Hello,

We run powder-coating lines inside other firms' plants, with our own crews and our own repair bill. We need a vertical reciprocator with two arms that stands beside the booth and follows the hanging parts along the conveyor while it coats them. We would take 80 a year.

Each arm carries two of our 100 kV guns, with 43 mm bodies, M8 studs and nozzles set at 60 degrees; allow 6 kg an arm. The guns must work from 0.8 to 2.7 m above the floor at 0.5 m/s, with the arms as close as 450 mm in height. They must spray upward and downward, changing over within a second. We need 700 mm along the conveyor at 0.5 m/s, nozzles 1.2 m past the booth wall, and 0.8 m of depth adjustment at 0.8 m/s.

The booth opening is 1.1 m wide. The aisle behind it is 1.5 m deep, with ducts at 3.8 m. The base may cover 0.75 by 1.45 m of floor, and the machine may weigh 500 kg. Fitters will stand on the base, so allow 1,000 N.

Supply is 230 V, with the machine rated at 3.3 kW. Each gun has an 11 mm powder hose, a 5 mm lead and a 4 mm air tube. The hose maker asks for a bend radius of 150 mm. Powder hangs in the air all day, and the machine must pass EN 50177. Any drive must be changeable with the machine standing where it is.

We assume you have the usual machine builder's shop for cutting, machining, welding and painting, and suppliers for castings, mouldings, profiles, gears, drives and electronics.

Regards,
Line operations

# The design

**What sets the sizes**

An arm with its lance and guns will weigh about 39 kg. With the full 6 kg added, the lift raises 45 kg, or 441 N. Three cases govern: a lance fully out with 6 kg at its end, a lift at full speed, and the column running into its end stop with both arms up.

**1. Both arms climb one face**

Arms on opposite faces could pass each other. But with each lance 264 mm from the column's middle, the heads would stand 528 mm apart along the conveyor. With 700 mm of travel and a 150 mm swept head, they need an opening of 1,378 mm, and we have 1,100. On one face, the full 800 mm of travel needs 950 mm. The arms share two rails and cannot pass; the controller keeps them 380 mm apart.

**2. Depth comes from a sliding lance**

Moving the whole column toward the booth by 0.8 m would make a 650 mm base about 1,450 mm wide, against 750 allowed. So each arm has a fixed housing, and a lance slides 1,000 mm out of it. From rear cap to nose plate the arm is about 1,292 mm long.

**3. The lance also aims the guns**

Tilting each gun would put a drive in the powder beside the high voltage. Rolling the lance half round turns the 60-degree nozzles from down to up, with the motor inside the housing.

- The lance is stainless tube, 38.1 x 3.175 mm. Its moment at the sleeve is 59 N x 1.31 m + 31 N x 0.58 m = 95 N m; 95,000 / 2,811 mm³ = 34 MPa. The payload bends it about 4 mm. The same tube in aluminium would bend 12.
- A 100 W servo gives 0.32 x 20 x 46/32 x 0.9 = 8 N m. A 6 kg head whose weight lies 50 mm off the axis needs 3.
- A 400 W servo pushes the lance with 1.27 x 5 x 0.93 / 0.016 = 370 N at 1 m/s, through a 15 mm wide belt.
- The nose hole is 54 mm across and 5 mm low. That leaves 13 mm under the lance for sag, and a felt wiper follows it for 12.

**4. Lift motors stay at the foot**

A gearmotor on each arm would add about 12 kg to the 45 kg lifted. A counterweight for each arm would need a clear path down the column and add moving mass. Instead, two gearmotors stand at the foot and drive endless 14 mm pitch belts.

- Each gives 2.9 x 25 x 0.74 / 0.0624 = 860 N, against 441 N of weight, at 0.64 m/s.
- Holding the arm takes 441 x 0.0624 / 25 = 1.1 N m at the motor; the spring brake holds 10.
- The pulley key sees 100 N m at the travel drive's peak: 8,000 N on 3 x 25 mm is 107 MPa.
- Each clamp grips eight teeth, so 1,600 N is 200 N a tooth.

The belt pulls at one side of the carriage. A tie behind the housing joins both brackets, so that they climb as one frame on four blocks.

**5. An extruded column**

The column is an aluminium extrusion with 6 mm walls and 12 mm lands under the rails. Its section is about 8,900 mm², which makes 70 kg. The same section in steel would weigh about 200 kg and take the machine from 412 to 542 kg. Thinner welded sheet would need lands added and milled over 2.9 m. Here both rail seats are routed in one set-up. The column has no vents, so its motors' fans draw in little powder.

**6. A travelling column on an anchored base**

Two square tubes carry size 25 rails on bars whose seats are milled after welding. The travel servo gives 2.39 x 30 x 0.7 / 0.0624 = 800 N at 0.65 m/s. The lower run of its endless belt lies below the frame's tubes, so the cross bars dip under it and are slotted from above.

A full-speed run into a buffer puts an estimated 7.4 kN m on the column's foot, or about 9 at floor level. Over feet 924 mm apart, two at each end, that is 9 / 0.924 / 2 = 4.9 kN of lift at a foot. So the shoe's top plate is S355, and the screws of cheeks, walls and column are class 10.9.

Two 15.88 x 34 mm bars carry the deck. With 1,000 N on one of them at mid-span, 305,000 / 3,060 = 100 MPa.

A fitter will step on the side covers too, so a bar of the same section lies under each one's inner edge. On the left, the travel chain's cables cross the saddle up to 230 mm above the floor. Under a cover level with the deck, a bar would have 27 mm of height at most, and would sag 7 mm onto them. So the covers' tops stand at 275 mm, 16 above the deck: the bar lies 9 mm over the cables, 5 from their bend up into the slot, and sags 3.5. A 60 mm heel midway between bar and skirt puts 12,750 / 85 = 150 MPa in the cover's sheet, which is therefore S235.

**7. Hoses, cables and charge**

Drag chains bend at 100 mm for the lifts, 73 for the travel and 59 for the lances. The thickest cable in the travel chain is 9 mm, so it bends at 8 diameters. Each motor's power cable runs unbroken from socket to plug. Saddle, arms and lances have their own earth leads, and the screw seats of covers stay bare.

A 150 mm hose radius would make the arm housing 183 mm higher, 439 in all, and leave 11 mm between arms set 450 mm apart, less than the 40 mm allowed for a lift to stop. The model has the tighter loop, so this miss stays open until the buyer answers on another hose.

**Making 80 a year**

- Plates and flat brackets: laser-cut, with bores, seats and threads machined where they locate something.
- Covers, trough and arm skins: laser-cut and folded in 1.5 to 1.9 mm sheet, with generous screw holes on the long strips.
- Column and arm beam: extruded, since one die each replaces long welds and gives constant sections.
- Shafts, pulleys and idlers: turned. The three wide-belt drives share them.
- Slider block: milled, with both bearing seats bored in one pass.
- Base frame: welded first, then its rail seats milled.
- Bought: motors, gearboxes, rails, belts, bearings, buffers, switches, chains and guns.

**Assembly and service**

1. Level the frame on its feet; fit rails, travel drive, belt and saddle.
2. Fit end plates, bearers, deck and shoe with both lift gearmotors.
3. Lower the column over the motors and screw it down.
4. Pass each lift belt under its pulley through the floor notch, lay it round the loose idler and tension it.
5. Fit carriages, then arms built on the bench, then hoods and guns.
6. Fit trough, cables and hoses with both rolls at their middles, taking each gun off its plate to plug it in.

A lift belt comes off the same way once the covers are off, and on the left the outriggers too. A lift motor, 139 mm across its cowl, leaves through a 166 mm wide window in the column's back. Without its belt or brake motor an arm can drop, so each needs a prop that locks its carriage to the column and bears at least 882 N, twice the loaded arm's estimated weight; its place is still to be worked out, since a dead drive can leave the arm at any height. The arm's hood lifts off to open the lance drive.

**Check against the brief**

- Gun height 0.8 to 2.7 m: met, the two lance axes together cover 642 to 3,042 mm.
- Arms 450 mm apart: met, 380.
- Two guns an arm: met for the 43 mm bodies, set 88 mm apart. Question to the buyer: do the M8 studs stand out 53 mm?
- Lift 0.5 m/s with 6 kg: met, 0.64.
- Conveyor travel 700 mm at 0.5 m/s: met, 800 at 0.65.
- Nozzles 1.2 m past the wall: met, about 1.34 with the nose 100 mm from it.
- Depth 0.8 m at 0.8 m/s: met, 1.0 at 1.0.
- Aim changed within 1 s: met by calculation; half a turn takes 0.3 s at 600 degrees a second, plus ramps under 0.1 s.
- Opening 1.1 m: met, 950 mm.
- Aisle 1.5 m: met, about 1.4 including the gap to the wall.
- Height 3.8 m: met, 3.38.
- Base 0.75 x 1.45 m: met, 0.65 x 1.27 over feet and sockets.
- Mass 500 kg: estimated at 412, to be weighed.
- Fitter, 1,000 N: met on the deck and the side covers, with 100 MPa in one bearer at mid-span, 150 in a cover's sheet under his heel, and 1,000 N / 8.8 mm² = 114 MPa in the M4 screw at a bearer's end if he stands there.
- 230 V, 3.3 kW: motor ratings add up to 3.25 kW, with 50 W for brakes and controls. Losses come on top if all run at full load, which would miss the limit, so the controller must cap the drives' total draw, and the coating cycle is to be tested.
- Hose radius 150 mm: missed, 100 and 59 in the chains, and about 33 where the hoses turn corners. Question to the buyer: may we fit another hose of the same bore and at most 11 mm outside, whose maker allows 33 mm, and 59 in motion?
- Powder in the air all day: not shown. The guide blocks are sealed, but lift rails and belts run in it, so their wear is to be tested.
- EN 50177: to be tested. The model names no dust-explosion rating for motors or switches; which of them need one is to be settled first.
- Drives changed with the machine standing: missed for the lifts, since an arm without its prop can drop; to be tested for the rest. The lift motors and belts have a way out, but the travel drive lies under the deck, which can't lift past the shoe. Its way out, and the lift gearboxes', must be worked out before release.

Weak spots: the column's foot in a full-speed stop is still to be tested, after the bending of the shoe's top plate under the column's screws is worked out. That stop also loads each floor anchor at the lifted end with about 8 kN, so the floor must suit. Drawn in, the loaded lance may sag an estimated 9 to 11 mm at the nose, of the 13 there and the wiper's 12. That is too close for an estimate: the sag is to be worked out, and hole and recess lowered if need be. The lift belts run open at the front, so the machine needs its fence.

**Next steps**

The model that follows has none of these changes yet.

1. Work out the arms' props and add them; the machine is not released without them.
2. Get the buyer's answer on the hose before the arms and the trough are released.

design.py (build123d, millimetres) builds the pieces and their assembly, and ends with product, the parts list, where each made piece names the folder of its shop programs. Its other words: bodies: what moves as one, the first standing still; joins: how the copies of a body hold; joints: a tree, each at 0 in the pose drawn; couples: gears, screws, belts and cables; followers: pushed along until they touch; cables: drawn only; order: each copy with the way it comes from, and how far; show: about six seconds of the product at work; stands: false if it is held, hung or bolted down; mounted: what a wall, door or bench holds; yearly: how many are made in a year; spec: the ratings, loads, sizes and flows of such a product; drives: what moves each axis; tools: tool points with their payload; tolerances: datums, sizes and fits that matter, by piece. Part 1 of 5:

FILE: design.py
"""Twin-arm tracking reciprocator for powder coating: one travel, two lifts, two lances, two rolls.

x runs along the lances, y along the conveyor, z up; the column's middle stands over the origin.
"""
import math
from functools import cache

from build123d import *


X, Y, Z = Vector(1, 0, 0), Vector(0, 1, 0), Vector(0, 0, 1)
SIDES = (1, -1)  # right, left

# Stock sheet and plate
T15, T19, T27, T30, T34 = 1.52, 1.9, 2.66, 3.04, 3.42
P5, P6, P10, P13, P16, P19, P25 = 4.76, 6.35, 9.53, 12.7, 15.88, 19.05, 25.4

# Metric threads and their screws
PITCH = {3: 0.5, 4: 0.7, 5: 0.8, 6: 1, 8: 1.25, 10: 1.5, 12: 1.75, 16: 2, 20: 1.5}
TAP_DRILL = {3: 2.5, 4: 3.3, 5: 4.2, 6: 5, 8: 6.8, 10: 8.5, 12: 10.2, 16: 14, 20: 18.5}
CLEAR = {3: 3.4, 4: 4.5, 5: 5.5, 6: 6.6, 8: 9, 10: 11, 12: 13.5}
CAP_HEAD = {3: 5.5, 4: 7, 5: 8.5, 6: 10, 8: 13, 10: 16, 12: 18}
BUTTON_HEAD = {3: 5.7, 4: 7.6, 5: 9.5, 6: 10.5, 8: 14, 10: 17.5}
HEX_KEY = {3: 2.5, 4: 3, 5: 4, 6: 5, 8: 6, 10: 8, 12: 10}
HEXAGON = {6: (10, 5.2, 4), 12: (18, 10.8, 7.5)}  # across flats, height of a nut, height of a bolt's head
CLINCH = {3: (4.2, 6.3, 1.5), 4: (5.4, 7.9, 2)}  # self-clinching nuts: hole, body, height
DOG_SCREW = (6, 14, 4, 3)  # ISO 4028: thread, length, the dog's diameter and length
LUG_T, LUG_L, LUG_D = 0.8, 20, 5.5  # M6 ring terminal
SUNK = 2.24  # ISO 10642 head, in diameters
LEAD_IN = 0.5
SLIP, PRESS = 0.03, 0.012  # play and interference of the close fits, on the diameter
SKIM = 1  # milled off the faces that rails, blocks and the column stand on

# Profile rails: rail width, height, hole pitch, screw, head depth; block width, length, top, underside, hole grid, thread depth
GUIDES = {25: (23, 22, 60, 6, 9, 48, 84, 40, 5.5, (35, 35), 8),
          20: (20, 17.5, 60, 5, 8.5, 44, 77.5, 30, 4.6, (36, 32), 6),
          15: (15, 15, 60, 4, 5.3, 34, 61.4, 28, 4.3, (26, 26), 5)}
RAIL_BORES = {25: 7, 20: 6, 15: 4.5}  # the bolt holes of standard profile rails

# HTD 14M belt drive, the same for both lifts and the travel; z runs outward from the wall face that the gearbox's mount lies on
BELT_PITCH, BELT_W, BELT_BACK, TOOTH_H, TOOTH_R = 14, 20, 3.9, 6.1, 4.6
PULLEY_TEETH = 28
GROOVE_R, GROOVE_H, GROOVE_FLARE, GROOVE_TIP = 4.86, 6.32, 7.1, 1.47  # ISO 13050 H14M for 28 teeth
PULLEY_R = round(PULLEY_TEETH * BELT_PITCH / math.tau - 1.4, 2)
BELT_R = PULLEY_R + BELT_BACK
BELT_Z, PULLEY_W, RIM_D, RIM_T = 36, 22, 132, 1.5
RIM_PILOT, RIM_PILOT_H, RIM_SCREW_R = 80, 1.5, 47  # of the screwed-on rim
SHAFT_D, SHAFT_IN, SHAFT_OUT, COLLAR_D = 25, 125, 42.5, 30
SPIGOT, SPIGOT_BORE = 3, 42
DRIVE_BEARING = (25, 47, 12)  # 6005
SEAT_Z = SPIGOT + DRIVE_BEARING[2]
KEY_W, KEY_H, KEY_SUNK, HUB_KEYWAY = 8, 7, 4, 15.8  # DIN 6885 for a 25 shaft
HUB_D, HUB_Z, RECESS_D, WASHER_D, WASHER_T = 39, 43, 40, 36, 5.5
GEARBOX_Z, WORM_OFFSET, MOTOR_FACE = 82, 50, 80  # size 50 worm gearbox
GEARBOX_FACE, GEARBOX_PILOT, GEARBOX_THREAD, MOUNT_D = 42.5, (70, 3), 14, 100  # its side face, with a 70 h8 spigot and M8 threads
FLANGE_HOLES = [(u, v) for u in (-30, 30) for v in (-30, 30)]  # bolt circle 85
GEARBOX_KEY_L, PULLEY_KEY_L = 50, 25
KEYWAYS = [(-GEARBOX_Z, GEARBOX_KEY_L), (SHAFT_OUT - PULLEY_KEY_L / 2, PULLEY_KEY_L + KEY_W)]  # middle, length; the pulley's runs out at the shaft's end
IDLER_BEARING, IDLER_WEB = (15, 32, 9), 1.5  # 6002
IDLER_SEAT = 4  # from the wall to the first bearing
SLEEVE_SIZES, SLEEVE_PILOT, PILOT_SEAT = (50, 19.5, 10.5), 16, 11  # foot, shoulder, bore; the pilot reaches through the wall into the tension block
IDLER_CAP_D, IDLER_CAP_T = 28, 6
IDLER_HEAD = IDLER_SEAT + 2 * IDLER_BEARING[2] + IDLER_WEB
TENSION_UP, TENSION_DOWN, TENSION_SLOT = 50, 15, 25
CLAMP_L, CLAMP_W, CLAMP_BORE, CLAMP_GROOVES, CLAMP_EASE = 112, 40, 5.5, 8, 0.9
CLAMP_SCREWS = [(u, v) for u in (-2.5 * BELT_PITCH, 2.5 * BELT_PITCH) for v in (-14.5, 14.5)]
CLAMP_MOUNT_U, CLAMP_MOUNT_V = (-14, 14), 8.3
LIFT_RATIO, TRAVEL_RATIO, LANCE_RATIO, ROLL_RATIO = 25, 30, 5, 20

# Column
FACE_Y, BACK_Y, COLUMN_X, COLUMN_L, COLUMN_WALL = -100, 90, 176.5, 2917, 6
RIB_W, RIB_PITCH, RIB_H, RAIL_LAND = 47, 108, 30, 12
CHANNEL_Y = FACE_Y + RIB_H
NOTCH_X, NOTCH_Y = 154, 58
FIN_X, FIN_Y = 204, (28, 31)  # parts the belt from the cable way in the rear corner
PORT_BOSS = 22
PORTS = [(s * x, y) for s in SIDES for x, y in ((RIB_PITCH, -87), (141, 77))]
FOOT_DOWELS = [(s * 157.5, -64) for s in SIDES]
LIFT_RAIL_X, LIFT_RAIL_L = 155, 2900
STANDOFF_L = 30
COVER_X = COLUMN_X + STANDOFF_L + T15
COVER_FRONT_Y, COVER_FRONT_X, COVER_REAR_X, COVER_SCREW_X = -85, 185, 98, 110
STRIP_HOLE = 6.6  # wide for M5, since the corner strips are as long as the column
CAP_REAR_Y = 100
SERVICE_Z, SERVICE_WINDOW, SERVICE_COVER = 850, (166, 640), (194, 690)  # in the back wall, for the lift motors
SERVICE_SCREWS = [(s * 90.5, z) for s in SIDES for z in (-315, -105, 105, 315)]
PULLEY_Y = round(FACE_Y - P19 + P13 + BELT_R, 2)
DRIVE_X, PULLEY_Z = 157, 370
LIFT_SPAN = 209 * BELT_PITCH
BELT_X, IDLER_Z = DRIVE_X + BELT_Z, COLUMN_X - DRIVE_X
KEY_HOLE = 22  # in the left cover, over the idler's screw

# Base; y counts from its middle
BASE_Y = PULLEY_Y - 12.5 * BELT_PITCH
BASE_X, BASE_Z0, BASE_Z1, BASE_CLIP, SIDE_Z0 = 300, 30, 275, 30, 95
BEAM, BEAM_WALL, BEAM_R, BEAM_L, BEAM_X, BEAM_Z0 = 88.9, 4.763, 9.5, 1206, 178, 45
BASE_IN = BEAM_L / 2 + P10
END_BOLTS_Z = (61, 119)
SLOT_IN, SLOT_OUT = 176, 197
DECK_Z, DECK_FLANGE, DECK_SCREW_X, DECK_SCREW_Z = 259, 25, 160, 247
BEARER_X, BEARER_H = 112, 34
SIDE_BEARER_X, SIDE_BEARER_SCREW_Z = 210, 256  # between the slot and the travel chain, above the cables that cross the saddle
TREAD_PITCH, TREAD_ROWS, TREAD_D, TREAD_H = 34, (9, 35), 8, 2
SIDE_SCREW_X, SIDE_SCREW_Z, SIDE_TAB = 288, (133, 207), (115, 220, 22)  # tab: from, to, width
FOOT_X, FOOT_Y, FOOT_W, FOOT_OUT, JACK_Y = 262, (-462, 0, 462), 150, 63, (-45, 45)
FOOT_STUD_Z = 60.7
PAD_X, PAD_W, ANCHORS = (-127, 23), 130, [(43, -52), (43, 52)]
CROSS_Y, CROSS_Z0, CROSS_H = (-432, 0, 432), 54, 50.8
DIP_X, DIP_Z0 = (4, 72), 8  # where the cross bars pass under the travel belt
BELT_WAY_X, BELT_WAY_Z, BELT_WAY_LIP, BELT_WAY_R = (22, 54), 27, 8, 5  # the belt's slot in them; the lip backs the travel wall and the idler lug
RAIL_X, RAIL_BAR, RAIL_SEAT, TRAVEL_RAIL_L = 154, (31.75, 22.225), 20, 1200  # the bar as sawn, and its milled height
RAIL_Z = BEAM_Z0 + BEAM + RAIL_SEAT
SADDLE_Z = RAIL_Z + GUIDES[25][7] - SKIM
TRAVEL_X, TRAVEL_SPAN, TRAVEL_LAG = 1, 77 * BELT_PITCH, 0.5  # its teeth stand half a pitch off the wheels' middles
TRAVEL_Z = SADDLE_Z - P19 - P13 - BELT_R
TRAVEL_BOLTS = [(TRAVEL_X + P19 / 2, z) for z in (66, 92)]
TRAVEL_STROKE = 800
TRAVEL_SOCKET, CONTROL_SOCKET = (-82, 146), (-250, 215)
MULTIPOLE, MULTIPOLE_BASE, MULTIPOLE_WINDOW = (-250, 115), (43, 140), (35, 112)  # bulkhead housing of size 24 B
MULTIPOLE_HOLES = [(u, v) for u in (-16, 16) for v in (-65, 65)]
EARTH_STUD = (-284, 62)

# Saddle and shoe; y counts from the lift pulleys' axis
SADDLE_X, SADDLE_Y, BLOCK_Y, BLOCK_LANE = 195, 140, (-95, 95), 50
CHEEK_X, CHEEK_H, LEFT_CHEEK_END = 187, 76.2, 69
GUARD_Z0, GUARD_W, GUARD_SCREWS_Z, GUARD_TIES_Z = 245, 14, (256, 278), (310, 420)
CHEEK_SCREWS_Y = {1: (-120, -60, 50, 120), -1: (-120, -60, 50)}
SHOE_Z = SADDLE_Z + P19 + CHEEK_H
SHOE_Y, SHOE_TOP_Z = 143, 438
SHOE_IN_X, SHOE_IN_Y = COVER_X - T15, SHOE_Y - T15
COLUMN_Z = SHOE_TOP_Z + P13
CAP_Z = COLUMN_Z + COLUMN_L
WALL_X, WALL_Y, WALL_WINDOW = DRIVE_X + P19 / 2, 135, (92, 56, 72)  # window: middle, width, height
WALL_TOP_Y, WALL_FOOT_Y, WALL_DOWEL_Y = (-116, -60, 116), (-116, -40, 40, 116), 85
MOTOR_WINDOW, MOTOR_WINDOW_Y, MOTOR_WINDOW_CLIP = (304, 147), 9.5, 47  # in the shoe top
SHOE_SCREWS = {s: [(y, SHOE_Z + P13 / 2) for y in (-95, 60)] + [(y, SHOE_TOP_Z + P13 / 2) for y in top] for s, top in ((1, (-95, 95)), (-1, (-95,)))}
FLOOR_NOTCH_X, FLOOR_NOTCH_W = 179, 72  # under each lift pulley
SHOE_BACK_SCREWS = [(x, z) for x in (-120, 120) for z in (SHOE_Z + P13 / 2, SHOE_TOP_Z + P13 / 2)]
SHOE_FRONT_SCREWS, SHOE_SEAM = [(x, SHOE_TOP_Z + P13 / 2) for x in (-110, 110)], 1.5
TRAVEL_BUFFER, TRAVEL_BUFFER_X, SADDLE_EARTH = (60, 70, 10, 14), 60, (-212, -66)  # 90 J in the 35 mm before the clamp meets a rim
BOARD_Y, BOARD_SIZE, BOARD_HOLES, BOARD_LIFT = -103, (150, 56), [(x, y) for x in (-70, 70) for y in (-23, 23)], 10
BOX_SIZE, BOX_WALL, BOX_LID, BOX_SCREWS = (180, 70, 40), 2, 4, [(x, y) for x in (-84, 84) for y in (-29, 29)]  # round the board
PLUG_ROWS, PLUG_X = (-14, 14), {"Trunk": -30, "Encoders": (26, 0), "Switches": (-38, -55, -21)}  # on the board

# Carriages and arms; y and z count from the lance's axis
ARM_Y = -264
CLAMP_Z = 78
ARM_Z = [PULLEY_Z + n * BELT_PITCH - CLAMP_Z for n in (54.5, 188.5)]  # lower, upper
LIFT_STROKE, ARM_GAP, OVERRUN = 2400, 380, 40  # a lift brakes from full speed within the overrun, between its switch and its buffer
PAD_Z, PAD_H, PAD_IN, PAD_OUT, PAD_REBATE, PAD_BORE, PAD_SCREW_Z = (-20, 180), 76, 22.5, 40, 9.5, 8.5, (-29, 29)
BRACKET_X = BELT_X - CLAMP_MOUNT_V
BRACKET_BACK, LEG_D, LEG_TOP, BRACKET_Z0, BRACKET_NOSE = FACE_Y - P19 - ARM_Y, 35, 222, -85, (-56, -26)
BRACKET_SCREWS_Z = [z + dz for z in PAD_Z for dz in PAD_SCREW_Z]
TIE_X, TIE_H, TIE_THREAD = BRACKET_X - P19 / 2, 101.6, 25  # between the two brackets, behind the housing
HOUSE_X0, HOUSE_X1, HOUSE_Y, HOUSE_TOP, SLIM_Z, DEEP_Z = -897, 371, 86, 85, -65, -140
TOP_BEVEL, SLIM_BEVEL, DEEP_BEVEL, LAP, END_GAP = 28, 15, 35, 15, 0.5
RAMP_X = -275  # where the belly starts to rise at 45 degrees
END_PLATE_Y, END_PLATE_R, NOSE_PLATE_Z, REAR_CAP_Z = 97, 45, (-82, 100), (-154, 102)
NOSE_HOLE, NOSE_HOLE_Z = 54, -5  # hole and wiper's recess lie under the lance's axis, so that it runs free as it sags
CAP_HOLLOW = (104, 220, 15.5)  # width, height, depth
HATCHES = {"Large hatch": ((-662, -504), (-92, 45), (-80, 37)),  # x, z, screw rows
           "Small hatch": ((-295, -172), (-42, 50), (-27, 7, 41)),
           "Front hatch": ((-15, 140), (-45, 50), (-27, 41))}
HATCH_EDGE = 7
FRAME_X0, FRAME_X1 = HOUSE_X0 + P13, HOUSE_X1 - P13
SLIM_IN, LAP_IN = SLIM_Z + T19, HOUSE_Y - 2 * T19
ARM_BEAM = [(22, SLIM_IN), (66, SLIM_IN), (81.5, -47.6), (81.5, -32), (HOUSE_Y - T19, -32), (HOUSE_Y - T19, 15), (42, 15), (42, -51), (22, -51)]
ARM_BEAM_VOID = [(48, -51), (69.5, -51), (75.5, -45), (75.5, 3), (48, 3)]
ARM_BEAM_ENDS = [(62, 9), (32, -56.5), (57, -56.5)]
ARM_BOLTS_Y = (32, 57)
NOSE_SCREW_Z, NOSE_PLATE_SCREWS = -41, [(0, -52), (0, 52)]
HOOD_SCREW, ARM_EARTHS = (-420, -8), [(-234, 32), (-284, 32)]
REAR_CAP_SCREWS = [(y, z) for y in (-68, 68) for z in (-92, 40)]
LANCE_RAIL_X, LANCE_RAIL_Y, LANCE_RAIL_Z, LANCE_RAIL_L = -262, 62, 15, 1220
LANCE_STROKE = 1000
LANCE_D, LANCE_WALL, LANCE_X0, LANCE_X1 = 38.1, 3.175, 206, 1492
WIPER_D, WIPER_T, WIPER_BORE, WIPER_ROOM = 68, 5, 37.5, (82, 4)

# HTD 5M lance belt
FINE_PITCH, FINE_W, FINE_BACK, FINE_TOOTH_H, FINE_TOOTH_R, FINE_TEETH = 5, 15, 1.7, 2.1, 1.45, 20
FINE_R = round(FINE_TEETH * FINE_PITCH / math.tau - 0.57, 2)
FINE_GROOVE_D, FINE_GROOVE_H = 3.175, 2.2
SLIDER_Y, SLIDER_Z, SLIDER_X0, SLIDER_X1 = 34, LANCE_RAIL_Z + GUIDES[15][7], 227, 319
SLIDER_RELIEF = (20, 2)  # length, depth: it passes the idler's flanges
LANCE_BELT_Y, LANCE_BELT_Z = -SLIDER_Y - FINE_BACK - FINE_R, -26
LANCE_DRIVE_X, LANCE_DRIVE_Z, LANCE_SPAN, FINE_FLANGE = -850, -46, 237 * FINE_PITCH, 35
LANCE_GEARBOX_HOLES = [(u, v) for u in (-18.4, 18.4) for v in (-18.4, 18.4)]  # bolt circle 52
DRIVE_PLATE_SCREWS = [(LANCE_BELT_Y + y, LANCE_DRIVE_Z + P10 / 2) for y in (-12, 12)]
IDLER_BRACKET_Z, IDLER_BRACKET_END, IDLER_SLOT = -38, -14, 6
LANCE_PILOT, ROLL_PILOT = 40, 26  # of a 60 mm and a 40 mm planetary gearbox
LANCE_KEYWAY, ROLL_KEYWAY = (5, 9.3), (3, 6.4)  # DIN 6885 for their 14 and 10 shafts: width, reach from the axis
IDLER_BRACKET_SCREWS = [(LANCE_BELT_Y + y, IDLER_BRACKET_Z - P13 / 2) for y in (-10, 10)]
LANCE_CLAMP_X, LANCE_CLAMP_L, LANCE_CLAMP_GROOVES = 262.5, 70, 14
LANCE_CLAMP_SCREWS = [(u, v) for u in (-3.5 * FINE_PITCH, 3.5 * FINE_PITCH) for v in (-12.5, 12.5)]

# Slider and roll
PLATE_X, PLATE_Y1, SLIDER_BLOCKS_X = (148, 326), 79, (180, 294)
SLIDER_TOP_SCREWS = [(x, y) for x in (252, 294) for y in (-24, 24)]
SLIDER_END_SCREWS = [(y, z) for y in (-24, 24) for z in (-34, 34)]
PLAIN_SCREWS, STOP_SCREWS = SLIDER_END_SCREWS[:2], SLIDER_END_SCREWS[2:]  # behind the slider, two heads stand out as the roll's stops
ROLL_BEARING, RETAINER_BORE, RING_SHOULDER = (45, 58, 7), 54, 48.8  # 6809
MODULE, ROLL_TEETH, PINION_TEETH, BACKLASH, GEAR_X0, GEAR_W, PINION_ANGLE = 1.5, 46, 32, 0.1, 327, 12, 162
ROLL_CENTRES = MODULE * (ROLL_TEETH + PINION_TEETH) / 2
PINION_Y, PINION_Z = (round(ROLL_CENTRES * f(math.radians(PINION_ANGLE)), 2) for f in (math.cos, math.sin))
ROLL_GEARBOX_HOLES = [(u, v) for u in (-12, 12) for v in (-12, 12)]  # bolt circle 34
PINION_HUB, PINION_BORE = (24, 8), 10
PINION_PHASE = 91.125  # a gap meets the sleeve's tooth when the lock screws stand upright
SLEEVE_X0, SLEEVE_LIP, LOCK_COLLAR, LOCK_X = 203, 34.9, (68, 205, 219), 212  # collar: diameter, from, to
STOP_PIN, STOP_PIN_R, STOP_PIN_DEPTH = (4, 10), 30, 7.5
STOP_RING, STOP_TAB_R, STOP_TAB, STOP_SWING = (49.2, 55.2), 40, 34, 32  # bore and outside; the tab's reach and angle, and its swing to either side
HANGER_X, HANGER_H = 190, 31.75
BUMPER = (30, 30, 8, 10)  # diameter, height, thread, stud: 10 J in 16 mm, before anything else meets
BUMPER_AT = (29, SLIDER_Z + P10 / 2)

# Gun head
GUN_Y, GUN_Z, ADAPTER_X0, ADAPTER_X1, ADAPTER_H = 44, 12, 1490, 1520, 48
GUN_X, HEAD_FLANGE_X = ADAPTER_X1 + P6, ADAPTER_X0 - P6
GUN_STUD_Z, GUN_INLET_Z, GUN_INLET_D, GUN_WINDOW_Y, PILOT_WAY = 15, -4, 24, 48, 20
ADAPTER_SCREWS, HEAD_EARTH = [(s * y, z) for s in SIDES for y, z in ((27, -10), (22, 28))], (52, 6)
GUN_D, GUN_FRONT_D, GUN_SEAM, GUN_SEAM_ANGLE, GUN_BODY_L, BARREL_D, ELBOW_X = 43, 38, 37, 35, 164, 34, 251
NOZZLE_ANGLE, NOZZLE_D, NOZZLE_FROM, NOZZLE_TO, NOZZLE_TIP, POWDER_BORE = 60, 36, 15, 60, 70, 10

# Outriggers, stops and trough, on the column's left
TUBE_W, TUBE_H, TUBE_WALL, TUBE_Z1, GROMMET_LIP = 63.5, 31.75, 3.175, -60, 2
STRUT, STRUT_D, STRUT_TOP, STRUT_Y, OUTRIGGER_SCREWS_Z = 23.812, 34.925, 54, BRACKET_BACK - LEG_D / 2, (-32, 40)
TUBE_X1, TUBE_Y0 = -BRACKET_X - P19 / 2 - STRUT, HOUSE_Y + GROMMET_LIP
TUBE_X, TUBE_Z = TUBE_X1 - TUBE_W / 2, TUBE_Z1 - TUBE_H / 2
OUTRIGGER_SCREWS = [(STRUT_Y, z) for z in OUTRIGGER_SCREWS_Z]
BUFFER, STOP_X, STOP_Y, POST_D, CARRIAGE_POST_L = (50, 60, 10, 12), TUBE_X, -20, 25.4, 250  # 50 J in 30 mm
LIFT_LOW = round(COLUMN_Z + BUFFER[1] + OVERRUN + TUBE_H - TUBE_Z1)
LIFT_HIGH = LIFT_LOW + LIFT_STROKE
STOP_POST_L = round(CAP_Z - (LIFT_HIGH + TUBE_Z1 + OVERRUN) - BUFFER[1])
SHOE_EAR, CAP_EAR = 26, 20  # half the width of the ears that carry the lower and the upper buffer
COVER_SIDE_SCREWS = [(-45, 620 + 640 * k) for k in range(5)]
COVER_L = COLUMN_L - 0.5
COVER_REAR_Z = [510 + 545 * k for k in range(6)]

# Limit switches: FOOT reads the lower arm's vane, TOP and GAP the upper arm's
SWITCH_Y, SWITCH_SLOT, SWITCH_HOLE, SWITCH_L, SWITCH_AIR = 47, 200, 12.4, 22, 2.5
VANE_W, VANE_H, VANE_Z0 = 30, 150, (TUBE_Z1 - TUBE_H, -205)  # lower, upper
SWITCH_Z = (LIFT_LOW + VANE_Z0[0] - SWITCH_HOLE / 2, LIFT_HIGH + VANE_Z0[1] + VANE_H + SWITCH_HOLE / 2)  # each trips as its stroke ends
GAP_SWITCH_Z, GAP_TAB_H = ARM_GAP + VANE_Z0[1] - SWITCH_HOLE / 2, 28

# Drag chains; their radii are 7.5 diameters of the electric cables in them, or more
CHAIN_END_L, CHAIN_END_BASE, CHAIN_H, CHAIN_AXIS = 24, 5, 28, 16
CHAIN_W = {"Travel": 52, "Lift": 52, "Lance": 36}
CHAIN_END_SCREWS = [(3, -9), (3, 9)]
LIFT_CHAIN_R, LIFT_CHAIN_Z, LIFT_CHAIN_DROP = 100, 1597, -163  # radius; fixed end; moving end below the lance
TRAVEL_CHAIN_X, TRAY_Z, TRAY_Y, TRAVEL_CHAIN_Y = -254, 66, (-590, -58), (-70, -70)  # fixed end on the base, moving end on top of the saddle
LANCE_CHAIN_X = -304

# Trough: a channel for each lift chain, behind the column
LANE_Y, LANE_LEAD, LANE_W = (158, 258), 60, 62  # lower and upper; each outrigger ends this far before its lane
TUBE_L = [y - LANE_LEAD - (ARM_Y + TUBE_Y0) for y in LANE_Y]
TROUGH_IN = TUBE_X1 - 2 * (CHAIN_AXIS + LIFT_CHAIN_R)
TROUGH_X, TROUGH_Y = TROUGH_IN - T19, (LANE_Y[0] - LANE_W / 2 - T19, LANE_Y[1] + LANE_W / 2 + T19)
TROUGH_D, TROUGH_Z0, TROUGH_Z1, TROUGH_LIP, DIVIDER_FOOT = 120, 470, 1675, 16, 18
STAY_Z, STAY_X, STAY_W, STAY_FOOT, STAY_END = COVER_REAR_Z[0:3:2], -197, 40, 22, 21
STAY_SCREWS_X, STAY_NUTS_X, STAY_EARTHS_X = (-COVER_SCREW_X, -124), (-430, -360), (-266, -306)
STAY_EARTH_Y = TROUGH_Y[1] + 8
ENTRY, ENTRY_SLOT = (-177, 1635), (44, 24)  # where the arms' cables leave the column
HOSE_SADDLE_W, HOSE_SADDLE_R, HOSE_SADDLE_Z = 38, 44, (1640, 1733, 1665)  # foot, middle of the arc, free end
COUPLING_SCREWS_Z = (1649, 1665)

# What lies in a lift chain: diameter, place across the chain, and layer outward from its axis
LIFT_LINES = {"hose": [(11, -16, 4), (11, -3.5, 4)], "lance": [(8, 9, 4)], "roll": [(6, 18, 4)],
              "gun": [(5, -19, -5.5), (5, -0.5, -5.5)], "air": [(4, -13, -5.5), (4, -6.5, -5.5)], "earth": [(4, 9, -5.5)], "gap": [(4, 17, -5.5)]}
COUPLED = [line for kind in ("hose", "gun", "air") for line in LIFT_LINES[kind]]
COUPLING_Y = sum(v for _, v, _ in LIFT_LINES["hose"]) / 2


def spots(axis, level, points):
    """Places that face along axis, on the plane at that level; a point gives the other two coordinates in the order x, y, z."""
    k = [abs(c) for c in axis].index(1)
    return [Plane((*point[:k], level, *point[k:]), z_dir=axis).location for point in points]


def row(count, pitch, middle=0):
    return [middle + pitch * (k - (count - 1) / 2) for k in range(count)]


def polar(radius, degrees):
    return radius * math.cos(math.radians(degrees)), radius * math.sin(math.radians(degrees))


UP, DOWN = (Align.CENTER, Align.CENTER, Align.MIN), (Align.CENTER, Align.CENTER, Align.MAX)


def slab(xs, ys, zs, mode=Mode.ADD):
    with Locations((min(xs), min(ys), min(zs))):
        Box(*(abs(b - a) for a, b in (xs, ys, zs)), align=Align.MIN, mode=mode)


def disc(d, z0, z1, mode=Mode.ADD, plane=Plane.XY):
    with Locations(plane.offset(z0)):
        Cylinder(d / 2, z1 - z0, align=UP, mode=mode)


def drill(places, d, depth):
    with Locations(*places):
        Cylinder(d / 2, depth, align=DOWN, mode=Mode.SUBTRACT)


def tap(places, m, depth):
    """Blind thread, drilled three pitches deeper."""
    drill(places, m, depth)
    drill(places, TAP_DRILL[m], depth + 3 * PITCH[m])


def tap_through(places, m, depth):
    drill(places, m, depth)


def cone(places, d):
    with Locations(*places):
        Cone(0, d / 2, d / 2, align=DOWN, mode=Mode.SUBTRACT)


def countersink(places, m, depth):
    drill(places, CLEAR[m], depth)
    cone(places, round(SUNK * m, 1))


def counterbore(places, m, depth, head_depth):
    drill(places, CLEAR[m], depth)
    drill(places, CAP_HEAD[m] + 1.5, head_depth)


def seat(places, d, depth):
    """A bore with its lead-in."""
    drill(places, d, depth)
    with Locations(*places):
        Cone(d / 2 - LEAD_IN, d / 2 + LEAD_IN, 2 * LEAD_IN, align=DOWN, mode=Mode.SUBTRACT)


def turned(profile):
    """Revolves (radius, z) corners about z."""
    with BuildSketch(Plane.XZ) as half:
        Polygon(*profile, align=None)
    revolve(half.sketch, Axis.Z)


def bent(plane, corners, t, side, radius=None):
    """Section of a folded sheet: corners on one face, the metal to that side of them, inner radius one thickness."""
    with BuildSketch(plane) as section:
        with BuildLine():
            FilletPolyline(*corners, radius=radius or 2 * t)
            offset(amount=t, side=side)
        make_face()
    return section.sketch


def rail_holes(size, length):
    pitch = GUIDES[size][2]
    return row(int((length - 40) // pitch) + 1, pitch)


def block_holes(size):
    along, across = GUIDES[size][9]
    return [(u * along / 2, v * across / 2) for u in SIDES for v in SIDES]


def hatch_screws(name):
    (x0, x1), _, rows = HATCHES[name]
    return [(x, z) for x in (x0 + HATCH_EDGE, x1 - HATCH_EDGE) for z in rows]


def frame_screws(inset):
    """The four screws round the rear frame, one in the middle of each bevel, inset from the housing's outside."""
    bevels = ((HOUSE_Y - TOP_BEVEL / 2, HOUSE_TOP - TOP_BEVEL / 2, 1), (HOUSE_Y - DEEP_BEVEL / 2, DEEP_Z + DEEP_BEVEL / 2, -1))
    return [Plane((HOUSE_X0 + P13 / 2, s * y, z), z_dir=(0, s, up)).offset(-inset).location for y, z, up in bevels for s in SIDES]


LIFT_RAIL_Z = COLUMN_Z + COLUMN_L / 2
SADDLE_BLOCK_SCREWS = [(s * RAIL_X + v, y + u) for s in SIDES for y in BLOCK_Y for u, v in block_holes(25)]
SADDLE_CLAMP_SCREWS = [(TRAVEL_X + BELT_Z - CLAMP_MOUNT_V, u) for u in CLAMP_MOUNT_U]
CHEEK_SCREWS = [(s * CHEEK_X, y) for s in SIDES for y in CHEEK_SCREWS_Y[s]]
WALL_FOOT_SCREWS = [(s * WALL_X, y) for s in SIDES for y in WALL_FOOT_Y]
WALL_TOP_SCREWS = [(s * WALL_X, y) for s in SIDES for y in WALL_TOP_Y]
TENSION_SCREWS = [(s * (COLUMN_X - COLUMN_WALL - P25 / 2), PULLEY_Y) for s in SIDES]
TRAVEL_TENSION = (TRAVEL_X + IDLER_Z - P10 - P25 / 2, TRAVEL_Z)
END_BOLTS = [(s * BEAM_X, z) for s in SIDES for z in END_BOLTS_Z]
SIDE_SCREWS = [(s * SIDE_SCREW_X, z) for s in SIDES for z in SIDE_SCREW_Z]
DECK_SCREWS, BEARER_SCREWS = ([(s * x, DECK_SCREW_Z) for s in SIDES] for x in (DECK_SCREW_X, BEARER_X))
SIDE_BEARER_SCREWS = [(s * SIDE_BEARER_X, SIDE_BEARER_SCREW_Z) for s in SIDES]
ARM_BOLTS = [(s * BRACKET_X, y) for s in SIDES for y in ARM_BOLTS_Y]
SLIDER_BLOCK_SCREWS = [(x + u, LANCE_RAIL_Y + v) for x in SLIDER_BLOCKS_X for u, v in block_holes(15)]
HANGER_SCREWS = [(HANGER_X + u, v) for u, v in CHAIN_END_SCREWS]
TRAY_SCREWS = [(TRAVEL_CHAIN_X + v, TRAVEL_CHAIN_Y[0] + u) for u, v in CHAIN_END_SCREWS]
EAR_SCREWS = [(TRAVEL_CHAIN_X + v, TRAVEL_CHAIN_Y[1] + u) for u, v in CHAIN_END_SCREWS]
BELLY_SCREWS = [(LANCE_CHAIN_X + u, v) for u, v in CHAIN_END_SCREWS]
TROUGH_CHAIN_SCREWS = [(y + v, LIFT_CHAIN_Z + u) for y in LANE_Y for u, v in CHAIN_END_SCREWS]
ANCHOR_SCREWS = [(v, LIFT_CHAIN_DROP + u) for u, v in CHAIN_END_SCREWS]
COUPLING_SCREWS = [(y + COUPLING_Y, z) for y in LANE_Y for z in COUPLING_SCREWS_Z]
ROLL_MOTOR_SCREWS = [(PINION_Y + u, PINION_Z + v) for u, v in ROLL_GEARBOX_HOLES]
GUN_STUDS = [(s * GUN_Y, GUN_Z + GUN_STUD_Z) for s in SIDES]
MULTIPOLE_SCREWS = [(MULTIPOLE[0] + u, MULTIPOLE[1] + v) for u, v in MULTIPOLE_HOLES]
RIM_SCREWS = [polar(RIM_SCREW_R, 45 + 90 * k) for k in range(4)]
WALL_DOWELS = [(s * WALL_X, -s * WALL_DOWEL_Y) for s in SIDES]
GUARD_X = -CHEEK_X - P16 / 2
GUARD_SCREWS = [(-CHEEK_X, z) for z in GUARD_SCREWS_Z]
STAY_SCREWS, STAY_NUTS = ([(x, z) for z in STAY_Z for x in xs] for xs in (STAY_SCREWS_X, STAY_NUTS_X))


# ---------------------------------------------------------------- Base


def make_floor_plate():
    with BuildPart() as p:
        with BuildSketch():
            with Locations((FOOT_OUT - FOOT_W / 2, 0)):
                RectangleRounded(FOOT_W, FOOT_W, 2)
        extrude(amount=P13)
        drill(spots(Z, P13, ANCHORS), 14, P13)  # for M12 floor anchors
        tap_through(spots(Z, P13, [(0, 0)]), 12, P13)
    return p.part


def make_foot_pad():
    """Two jack screws level it; the nut on the floor plate's stud then ties it down and locks them."""
    with BuildPart() as p:
        with BuildSketch():
            with Locations((sum(PAD_X) / 2, 0)):
                RectangleRounded(PAD_X[1] - PAD_X[0], PAD_W, 3)
        extrude(amount=P13)
        drill(spots(Z, P13, [(0, 0)]), CLEAR[12], P13)
        tap_through(spots(Z, P13, [(0, y) for y in JACK_Y]), 12, P13)
    return p.part


def make_base_beam():
    with BuildPart() as p:
        with BuildSketch(Plane.XZ):
            RectangleRounded(BEAM, BEAM, BEAM_R)
            offset(amount=-BEAM_WALL, mode=Mode.SUBTRACT)
        extrude(amount=BEAM_L / 2, both=True)
    return p.part


def make_beam_cap():
    with BuildPart() as p:
        with BuildSketch(Plane.XZ):
            RectangleRounded(BEAM - 5, BEAM - 5, BEAM_R - 2.5)
        extrude(amount=P10)
        tap_through(spots(-Y, -P10, [(0, z - BEAM_Z0 - BEAM / 2) for z in END_BOLTS_Z]), 10, P10)
    return p.part


def make_rail_bar():
    """Its seat and the shoulder that the rail is set against are milled on the welded frame. z counts from the seat."""
    (width, height), shoulder = RAIL_BAR, GUIDES[25][0] / 2
    with BuildPart() as p:
        slab((-width / 2, width / 2), (-TRAVEL_RAIL_L / 2, TRAVEL_RAIL_L / 2), (-RAIL_SEAT, height - RAIL_SEAT))
        slab((-width / 2, shoulder), (-TRAVEL_RAIL_L / 2, TRAVEL_RAIL_L / 2), (0, height), Mode.SUBTRACT)
        tap(spots(Z, 0, [(0, y) for y in rail_holes(25, TRAVEL_RAIL_L)]), 6, 13.5)
    return p.part


def make_cross_bar():
    """It dips under the endless belt, whose lower run drops into its slot from above."""
    half, dip, floor, (x0, x1) = BEAM_X - BEAM / 2, CROSS_Z0 - DIP_Z0, BELT_WAY_Z - CROSS_Z0, BELT_WAY_X
    with BuildPart() as p:
        with BuildSketch(Plane.XZ) as plate:
            Polygon((-half, 0), (DIP_X[0] - dip, 0), (DIP_X[0], -dip), (DIP_X[1], -dip), (DIP_X[1] + dip, 0), (half, 0), (half, CROSS_H),
                    (x1, CROSS_H), (x1, floor), (x0, floor), (x0, -BELT_WAY_LIP), (x0 + BELT_WAY_LIP, 0), (x0 + BELT_WAY_LIP, CROSS_H), (-half, CROSS_H), align=None)
            fillet([v for v in plate.vertices() if abs(v.X) < half - 1], BELT_WAY_R)
        extrude(amount=P19 / 2, both=True)
        drill(spots(Y, P19 / 2, [(x, z - CROSS_Z0) for x, z in TRAVEL_BOLTS]), CLEAR[10], P19)
    return p.part


def make_idler_lug():
    """The travel idler's sleeve is clamped in its slot."""
    root = TRAVEL_SPAN / 2 - CROSS_Y[2] - P19 / 2
    with BuildPart() as p:
        with BuildSketch(Plane.YZ):
            Polygon((-root, -42), (35, -42), (35, 35), (-35, 35), (-root, CROSS_Z0 + CROSS_H - TRAVEL_Z), align=None)
            SlotOverall(TENSION_SLOT, IDLER_BEARING[0] + 0.4, mode=Mode.SUBTRACT)
        extrude(amount=-P10)
    return p.part


def make_chain_tray():
    with BuildPart() as p:
        section = bent(Plane.XZ.offset(-TRAY_Y[1]), [(0, 40), (0, -T30), (-62, -T30)], T30, Side.RIGHT)
        extrude(section, TRAY_Y[1] - TRAY_Y[0], dir=-Y)
        drill(spots(Z, 0, [(x + BEAM_X + BEAM / 2, y) for x, y in TRAY_SCREWS]), CLEAR[4], T30)
        drill(spots(Z, 0, [(BEAM_X + BEAM / 2 - FOOT_X, FOOT_Y[0] + y) for y in (0, *JACK_Y)]), 28, T30)  # for a socket on the foot's bolts
    return p.part


def make_front_end_plate():
    top = BASE_Z1 - BASE_Z0
    with BuildPart() as p:
        with BuildSketch(Plane.XZ) as plate:
            Rectangle(2 * BASE_X, top, align=(Align.CENTER, Align.MIN))
            chamfer(plate.vertices().group_by(Axis.Y)[-1], BASE_CLIP)
            fillet(plate.vertices(), 2)
        extrude(amount=P10)
        countersink(spots(-Y, -P10, [(x, z - BASE_Z0) for x, z in END_BOLTS]), 10, P10)
        drill(spots(-Y, -P10, [(x, z - BASE_Z0) for x, z in SIDE_SCREWS + DECK_SCREWS + BEARER_SCREWS + SIDE_BEARER_SCREWS]), CLEAR[4], P10)
    return p.part


def make_rear_end_plate():
    """The front plate turned about, with the sockets, the earth stud and the belt's tension screw."""
    outside = lambda points: spots(-Y, -P10, [(-x, z - BASE_Z0) for x, z in points])
    with BuildPart() as p:
        add(make_front_end_plate())
        tap_through(outside([TRAVEL_SOCKET, CONTROL_SOCKET]), 20, P10)  # M20 x 1.5
        with BuildSketch(Plane.XZ):
            with Locations((-MULTIPOLE[0], MULTIPOLE[1] - BASE_Z0)):
                RectangleRounded(*MULTIPOLE_WINDOW, 2)
        extrude(amount=P10, mode=Mode.SUBTRACT)
        tap_through(outside(MULTIPOLE_SCREWS), 4, P10)
        tap_through(outside([EARTH_STUD]), 6, P10)
        countersink(outside([TRAVEL_TENSION]), 10, P10)
    return p.part


def make_side_cover():
    """Its inner edge rests on a bearer, over which it slides in. x counts from its outer face, z from its top."""
    inner, low = SLOT_OUT - BASE_X, SIDE_Z0 - BASE_Z1
    z0, z1, width = SIDE_TAB[0] - BASE_Z1, SIDE_TAB[1] - BASE_Z1, SIDE_TAB[2]
    root = BASE_IN - 3 * T19
    with BuildPart() as p:
        section = bent(Plane.XZ, [(inner, 0), (-BASE_CLIP, 0), (0, -BASE_CLIP), (0, low), (-10, low)], T19, Side.RIGHT)
        extrude(section, BASE_IN - 0.3, both=True)
        for s in SIDES:
            slab((-T19, 0), (s * root, s * BASE_IN), (z0 - 2.5, z1 + 2.5), Mode.SUBTRACT)
            tab = bent(Plane.XY.offset(z0), [(0, s * root), (0, s * BASE_IN), (-width, s * BASE_IN)], T19, Side.LEFT if s > 0 else Side.RIGHT)
            extrude(tab, z1 - z0, dir=Z)
            drill(spots(Y * s, s * BASE_IN, [(SIDE_SCREW_X - BASE_X, z - BASE_Z1) for z in SIDE_SCREW_Z]), CLINCH[4][0], T19)
    return p.part


def tread():
    return [(x, y) for x in row(TREAD_ROWS[0], TREAD_PITCH) for y in row(TREAD_ROWS[1], TREAD_PITCH)]


def make_deck():
    """z counts from its top."""
    root, half = BASE_IN - 3 * T30, SLOT_IN - 3 * T30
    with BuildPart() as p:
        section = bent(Plane.XZ, [(-SLOT_IN, -DECK_FLANGE), (-SLOT_IN, 0), (SLOT_IN, 0), (SLOT_IN, -DECK_FLANGE)], T30, Side.RIGHT)
        extrude(section, root, both=True)
        for s in SIDES:
            end = bent(Plane.YZ, [(s * root, 0), (s * BASE_IN, 0), (s * BASE_IN, -DECK_FLANGE)], T30, Side.RIGHT if s > 0 else Side.LEFT)
            extrude(end, half, both=True)
            for screws, d in ((DECK_SCREWS, CLINCH[4][0]), (BEARER_SCREWS, CLEAR[4])):
                drill(spots(Y * s, s * BASE_IN, [(x, z - DECK_Z) for x, z in screws]), d, T30)
        for level, mode in ((0, Mode.ADD), (-T30, Mode.SUBTRACT)):  # the tread is embossed as round studs
            with Locations(*spots(Z, level, tread())):
                Cone(TREAD_D / 2 + TREAD_H, TREAD_D / 2, TREAD_H, align=UP, mode=mode)
    return p.part


def bearer(end, screw_z):
    """z counts from the underside of the sheet that it carries."""
    with BuildPart() as p:
        with BuildSketch(Plane.YZ) as side:
            Rectangle(2 * end, BEARER_H, align=(Align.CENTER, Align.MAX))
            chamfer(side.vertices().group_by(Axis.Y)[-1], 3)
        extrude(amount=P16 / 2, both=True)
        for s in SIDES:
            tap(spots(Y * s, s * end, [(0, screw_z)]), 4, 9)
    return p.part


def make_deck_bearer():
    """Two carry a fitter's weight on the deck; the saddle runs under them."""
    return bearer(BASE_IN - T30, DECK_SCREW_Z - DECK_Z + T30)


def make_side_bearer():
    """Carries a fitter's weight on a side cover."""
    return bearer(BASE_IN, SIDE_BEARER_SCREW_Z - BASE_Z1 + T19)


# ---------------------------------------------------------------- Belt drive, three sets


def drive_seat():
    """Bearing seat and screw holes for the gearbox's mount, which lies on z = 0."""
    drill(spots(Z, P19, [(0, 0)]), SPIGOT_BORE, P19)
    seat(spots(-Z, 0, [(0, 0)]), DRIVE_BEARING[1], SEAT_Z)
    countersink(spots(Z, P19, FLANGE_HOLES), 8, P19)


def make_travel_wall():
    root = TRAVEL_SPAN / 2 + CROSS_Y[0] - P19 / 2
    with BuildPart() as p:
        with BuildSketch() as plate:
            with Locations((root, 0)):
                Rectangle(root + 56, 92, align=(Align.MAX, Align.CENTER))
            fillet(plate.vertices(), 3)
        extrude(amount=P19)
        drive_seat()
        tap(spots(X, root, [(z - TRAVEL_Z, x - TRAVEL_X) for x, z in TRAVEL_BOLTS]), 10, 19)
    return p.part


def wall_outline(spare=0):
    """x is up; spare is what the mill takes off its foot and top."""
    foot, top = SHOE_Z + P13 - PULLEY_Z, SHOE_TOP_Z - PULLEY_Z
    with BuildSketch() as outline:
        with Locations(((foot + top) / 2, 0)):
            Rectangle(top - foot + 2 * spare, 2 * WALL_Y)
        chamfer(outline.vertices(), 2 + spare)
    return outline.sketch


def make_bearing_wall():
    foot, top = SHOE_Z + P13 - PULLEY_Z, SHOE_TOP_Z - PULLEY_Z
    middle, width, height = WALL_WINDOW
    with BuildPart() as p:
        with BuildSketch():
            add(wall_outline())
            with Locations((0, -middle), (0, middle)):
                RectangleRounded(height, width, 8, mode=Mode.SUBTRACT)
        extrude(amount=P19)
        drive_seat()
        tap(spots(X, top, sorted({(s * y, P19 / 2) for s in SIDES for y in WALL_TOP_Y})), 10, 21)  # either end may stand in front
        drill(spots(X, top, [(WALL_DOWEL_Y, P19 / 2)]), 6, 10)
        tap(spots(-X, foot, [(y, P19 / 2) for y in WALL_FOOT_Y]), 10, 19)
    return p.part


def mount_profile():
    back, c = GEARBOX_FACE - GEARBOX_Z, LEAD_IN
    spigot, recess, floor = (DRIVE_BEARING[1] - SLIP) / 2, (GEARBOX_PILOT[0] + SLIP) / 2, back + GEARBOX_PILOT[1] + 1
    return [(SPIGOT_BORE / 2, SPIGOT), (spigot - c, SPIGOT), (spigot, SPIGOT - c), (spigot, 0), (MOUNT_D / 2, 0), (MOUNT_D / 2, back),
            (recess + c, back), (recess, back + c), (recess, floor), (SPIGOT_BORE / 2, floor)]


def make_gearbox_mount():
    """Its recess takes the spigot on the gearbox's side; its own spigot centres both in the wall and shuts the bearing in."""
    with BuildPart() as p:
        turned(mount_profile())
        drill(spots(Z, 0, FLANGE_HOLES), CLEAR[8], GEARBOX_Z)
    return p.part


def make_drive_shaft():
    r, loose, tight, c = SHAFT_D / 2, (SHAFT_D - SLIP) / 2, (SHAFT_D + PRESS) / 2, LEAD_IN
    with BuildPart() as p:
        turned([(0, -SHAFT_IN), (loose - c, -SHAFT_IN), (loose, c - SHAFT_IN), (loose, -SPIGOT), (COLLAR_D / 2, -SPIGOT), (COLLAR_D / 2, SPIGOT),
                (tight, SPIGOT), (tight, SHAFT_OUT - c), (r - c, SHAFT_OUT), (0, SHAFT_OUT)])  # k6 under bearing and pulley
        for middle, length in KEYWAYS:
            with BuildSketch(Plane.YZ.offset(r - KEY_SUNK)):
                with Locations((0, middle)):
                    SlotOverall(length, KEY_W, rotation=90)
            extrude(amount=KEY_H, mode=Mode.SUBTRACT)
        tap(spots(Z, SHAFT_OUT, [(0, 0)]), 8, 17)
    return p.part


def grooves(radius, teeth, groove_r, depth):
    """Round-bottomed grooves of a toothed pulley."""
    with BuildSketch() as cut:
        with PolarLocations(radius, teeth):
            SlotOverall(2 * depth, 2 * groove_r)
    return cut.sketch


@cache
def toothed_outline():
    """Of a 14M wheel: round-bottomed grooves with flared flanks and rounded tips, one groove on +x."""
    centre = PULLEY_R - GROOVE_H + GROOVE_R
    root = Vector(centre, 0) + Vector(*polar(GROOVE_R, 90 + GROOVE_FLARE))
    mouth = root + Vector(*polar(GROOVE_H, GROOVE_FLARE))
    with BuildSketch() as groove:
        with BuildLine():
            Polyline(root, mouth, (mouth.X, -mouth.Y), (root.X, -root.Y))
            ThreePointArc((root.X, -root.Y), (centre - GROOVE_R, 0), root)
        make_face()
    with BuildSketch() as outline:
        Circle(PULLEY_R)
        with PolarLocations(0, PULLEY_TEETH):
            add(groove.sketch, mode=Mode.SUBTRACT)
        fillet([v for v in outline.vertices() if abs(Vector(v).length - PULLEY_R) < 0.001 and abs(v.Y) > 0.001], GROOVE_TIP)
    return outline.sketch


def wheel_teeth(z0):
    """Cuts a 14M wheel's grooves from z0 outward, and taps that face for the rim."""
    with BuildSketch(Plane.XY.offset(z0)) as gaps:
        Circle(RIM_D / 2)
        add(toothed_outline(), mode=Mode.SUBTRACT)
    extrude(gaps.sketch, PULLEY_W, dir=Z, mode=Mode.SUBTRACT)
    tap(spots(-Z, z0, RIM_SCREWS), 3, 8.5)


def keyway(width, reach, z0, z1):
    slab((0, reach), (-width / 2, width / 2), (z0, z1), Mode.SUBTRACT)


def pulley_profile():
    z0, z1, r, c = BELT_Z - PULLEY_W / 2, BELT_Z + PULLEY_W / 2, SHAFT_D / 2, LEAD_IN
    nose, pilot = ring_sizes(DRIVE_BEARING)[0] / 2 - 0.3, z0 - RIM_PILOT_H
    return [(nose, SEAT_Z), (nose, SEAT_Z + 1), (HUB_D / 2, SEAT_Z + 1), (HUB_D / 2, pilot), (RIM_PILOT / 2, pilot), (RIM_PILOT / 2, z0),
            (PULLEY_R, z0), (PULLEY_R, z1), (RIM_D / 2, z1), (RIM_D / 2, z1 + RIM_T), (RECESS_D / 2, z1 + RIM_T), (RECESS_D / 2, HUB_Z), (r, HUB_Z), (r, SEAT_Z + c), (r + c, SEAT_Z)]


def make_pulley():
    """Steel, 25 H7 on the k6 shaft. Its outer rim is turned on it and its inner one screwed on."""
    with BuildPart() as p:
        turned(pulley_profile())
        wheel_teeth(BELT_Z - PULLEY_W / 2)
        keyway(KEY_W, HUB_KEYWAY, SEAT_Z, HUB_Z)
    return p.part


def make_rim():
    """The inner rim of a pulley or an idler; the wheel lies on z = 0."""
    with BuildPart() as p:
        disc(RIM_D, -T27, 0)
        disc(RIM_PILOT + 0.2, -T27, 0, Mode.SUBTRACT)
        countersink(spots(-Z, -T27, RIM_SCREWS), 3, T27)
    return p.part


def make_shaft_washer():
    with BuildPart() as p:
        disc(WASHER_D, 0, WASHER_T)
        countersink(spots(Z, WASHER_T, [(0, 0)]), 8, WASHER_T)
    return p.part


def idler_profile():
    """z counts from the wall that carries it."""
    z0 = BELT_Z - IDLER_Z - PULLEY_W / 2
    z1, web, r, c = z0 + PULLEY_W, IDLER_SEAT + IDLER_BEARING[2], (IDLER_BEARING[1] - PRESS) / 2, LEAD_IN
    pilot, back = z0 - RIM_PILOT_H, z1 + RIM_T
    return [(RIM_PILOT / 2, pilot), (RIM_PILOT / 2, z0), (PULLEY_R, z0), (PULLEY_R, z1), (RIM_D / 2, z1), (RIM_D / 2, back),
            (r + c, back), (r, back - c), (r, web + IDLER_WEB), (r - 2, web + IDLER_WEB), (r - 2, web), (r, web), (r, pilot + c), (r + c, pilot)]


def make_idler():
    with BuildPart() as p:
        turned(idler_profile())
        wheel_teeth(BELT_Z - IDLER_Z - PULLEY_W / 2)
    return p.part

def idler_sleeve_profile():
    r, end, c = (IDLER_BEARING[0] - SLIP) / 2, IDLER_HEAD - 0.3, LEAD_IN
    foot, shoulder, bore = (d / 2 for d in SLEEVE_SIZES)
    return [(r - c, end), (r, end - c), (r, IDLER_SEAT), (shoulder, IDLER_SEAT), (shoulder, IDLER_SEAT - 1), (foot, IDLER_SEAT - 1), (foot, 0),
            (r, 0), (r, c - SLEEVE_PILOT), (r - c, -SLEEVE_PILOT), (bore, -SLEEVE_PILOT), (bore, end)]


def make_idler_sleeve():
    """The idler's axle: its foot lies on the wall and its pilot stands in the tension block, so the screw only clamps."""
    with BuildPart() as p:
        turned(idler_sleeve_profile())
    return p.part


def make_idler_cap():
    """Leads the screw's force into the bearings' inner rings."""
    with BuildPart() as p:
        disc(SLEEVE_SIZES[1], 0, 1)
        disc(IDLER_CAP_D, 1, IDLER_CAP_T)
        countersink(spots(Z, IDLER_CAP_T, [(0, 0)]), 10, IDLER_CAP_T)
    return p.part


def make_tension_block():
    """The idler's screw clamps it to the wall; the screw in its end pulls the belt taut first."""
    with BuildPart() as p:
        slab((-TENSION_DOWN, TENSION_UP), (-P25 / 2, P25 / 2), (-P25, 0))
        tap_through(spots(Z, 0, [(0, 0)]), 10, P25)
        seat(spots(Z, 0, [(0, 0)]), IDLER_BEARING[0], PILOT_SEAT)
        tap(spots(X, TENSION_UP, [(0, -P25 / 2)]), 10, 33)
    return p.part


def make_clamp_base():
    """The belt's back lies on z = 0."""
    with BuildPart() as p:
        Box(CLAMP_L, CLAMP_W, P13, align=UP)
        counterbore(spots(Z, P13, CLAMP_SCREWS), 5, P13, CLAMP_BORE)
        tap_through(spots(Z, P13, [(u, CLAMP_MOUNT_V) for u in CLAMP_MOUNT_U]), 6, P13)
    return p.part


def make_clamp_plate():
    """Takes eight teeth of the endless belt. They carry only the drive's force, 200 N each at its peak; the pretension stays in the cords."""
    with BuildPart() as p:
        Box(CLAMP_L, CLAMP_W, P13, align=DOWN)
        with BuildSketch(Plane.XZ):
            with GridLocations(BELT_PITCH, 0, CLAMP_GROOVES, 1):
                SlotOverall(2 * GROOVE_H, 2 * GROOVE_R, rotation=90)
                RegularPolygon(GROOVE_R + CLAMP_EASE, 4)  # eased for the teeth's roots
        extrude(amount=CLAMP_W, both=True, mode=Mode.SUBTRACT)
        tap_through(spots(-Z, -P13, CLAMP_SCREWS), 5, P13)
    return p.part


# ---------------------------------------------------------------- Saddle and shoe


def make_clamp_riser():
    with BuildPart() as p:
        Box(P25, 50, P19, align=UP)
        drill(spots(Z, P19, [(0, u) for u in CLAMP_MOUNT_U]), CLEAR[6], P19)
    return p.part


def make_saddle():
    """Two lanes are milled in its underside for the guide blocks."""
    ear, ear_x = TRAVEL_CHAIN_Y[1], TRAVEL_CHAIN_X - CHAIN_W["Travel"] / 2
    with BuildPart() as p:
        with BuildSketch() as plate:
            Polygon((SADDLE_X, -SADDLE_Y), (SADDLE_X, SADDLE_Y), (-SADDLE_X, SADDLE_Y), (-SADDLE_X, ear + 20), (ear_x, ear + 20), (ear_x, ear - 12),
                    (-SADDLE_X, ear - 12), (-SADDLE_X, -SADDLE_Y), align=None)
            fillet(plate.vertices(), 4)
            with Locations((-55, 0)):
                RectangleRounded(110, 180, 20, mode=Mode.SUBTRACT)
        extrude(amount=P19)
        with Locations([(s * RAIL_X, 0, 0) for s in SIDES]):
            Box(BLOCK_LANE, 2 * SADDLE_Y, SKIM, align=UP, mode=Mode.SUBTRACT)
        drill(spots(Z, P19, SADDLE_BLOCK_SCREWS + SADDLE_CLAMP_SCREWS), CLEAR[6], P19)
        drill(spots(Z, P19, CHEEK_SCREWS), CLEAR[8], P19)
        drill(spots(Z, P19, EAR_SCREWS), CLEAR[4], P19)
        tap(spots(Z, P19, [SADDLE_EARTH]), 6, 11)
        for s in SIDES:
            tap(spots(Y * s, s * SADDLE_Y, [(TRAVEL_BUFFER_X, P19 / 2)]), TRAVEL_BUFFER[2], TRAVEL_BUFFER[3] + 2)
    return p.part


def cheek(side, end):
    with BuildPart() as p:
        slab((-P16 / 2, P16 / 2), (-SADDLE_Y, end), (0, CHEEK_H))
        for axis, level in ((Z, CHEEK_H), (-Z, 0)):
            tap(spots(axis, level, [(0, y) for y in CHEEK_SCREWS_Y[side]]), 8, 19)
    return p.part


def make_right_cheek():
    return cheek(1, SADDLE_Y)


def make_left_cheek():
    """Shorter: the cables rise through the slot behind it."""
    with BuildPart() as p:
        add(cheek(-1, LEFT_CHEEK_END))
        tap(spots(Y, LEFT_CHEEK_END, [(x + CHEEK_X, z - SADDLE_Z - P19) for x, z in GUARD_SCREWS]), 4, 8)
    return p.part
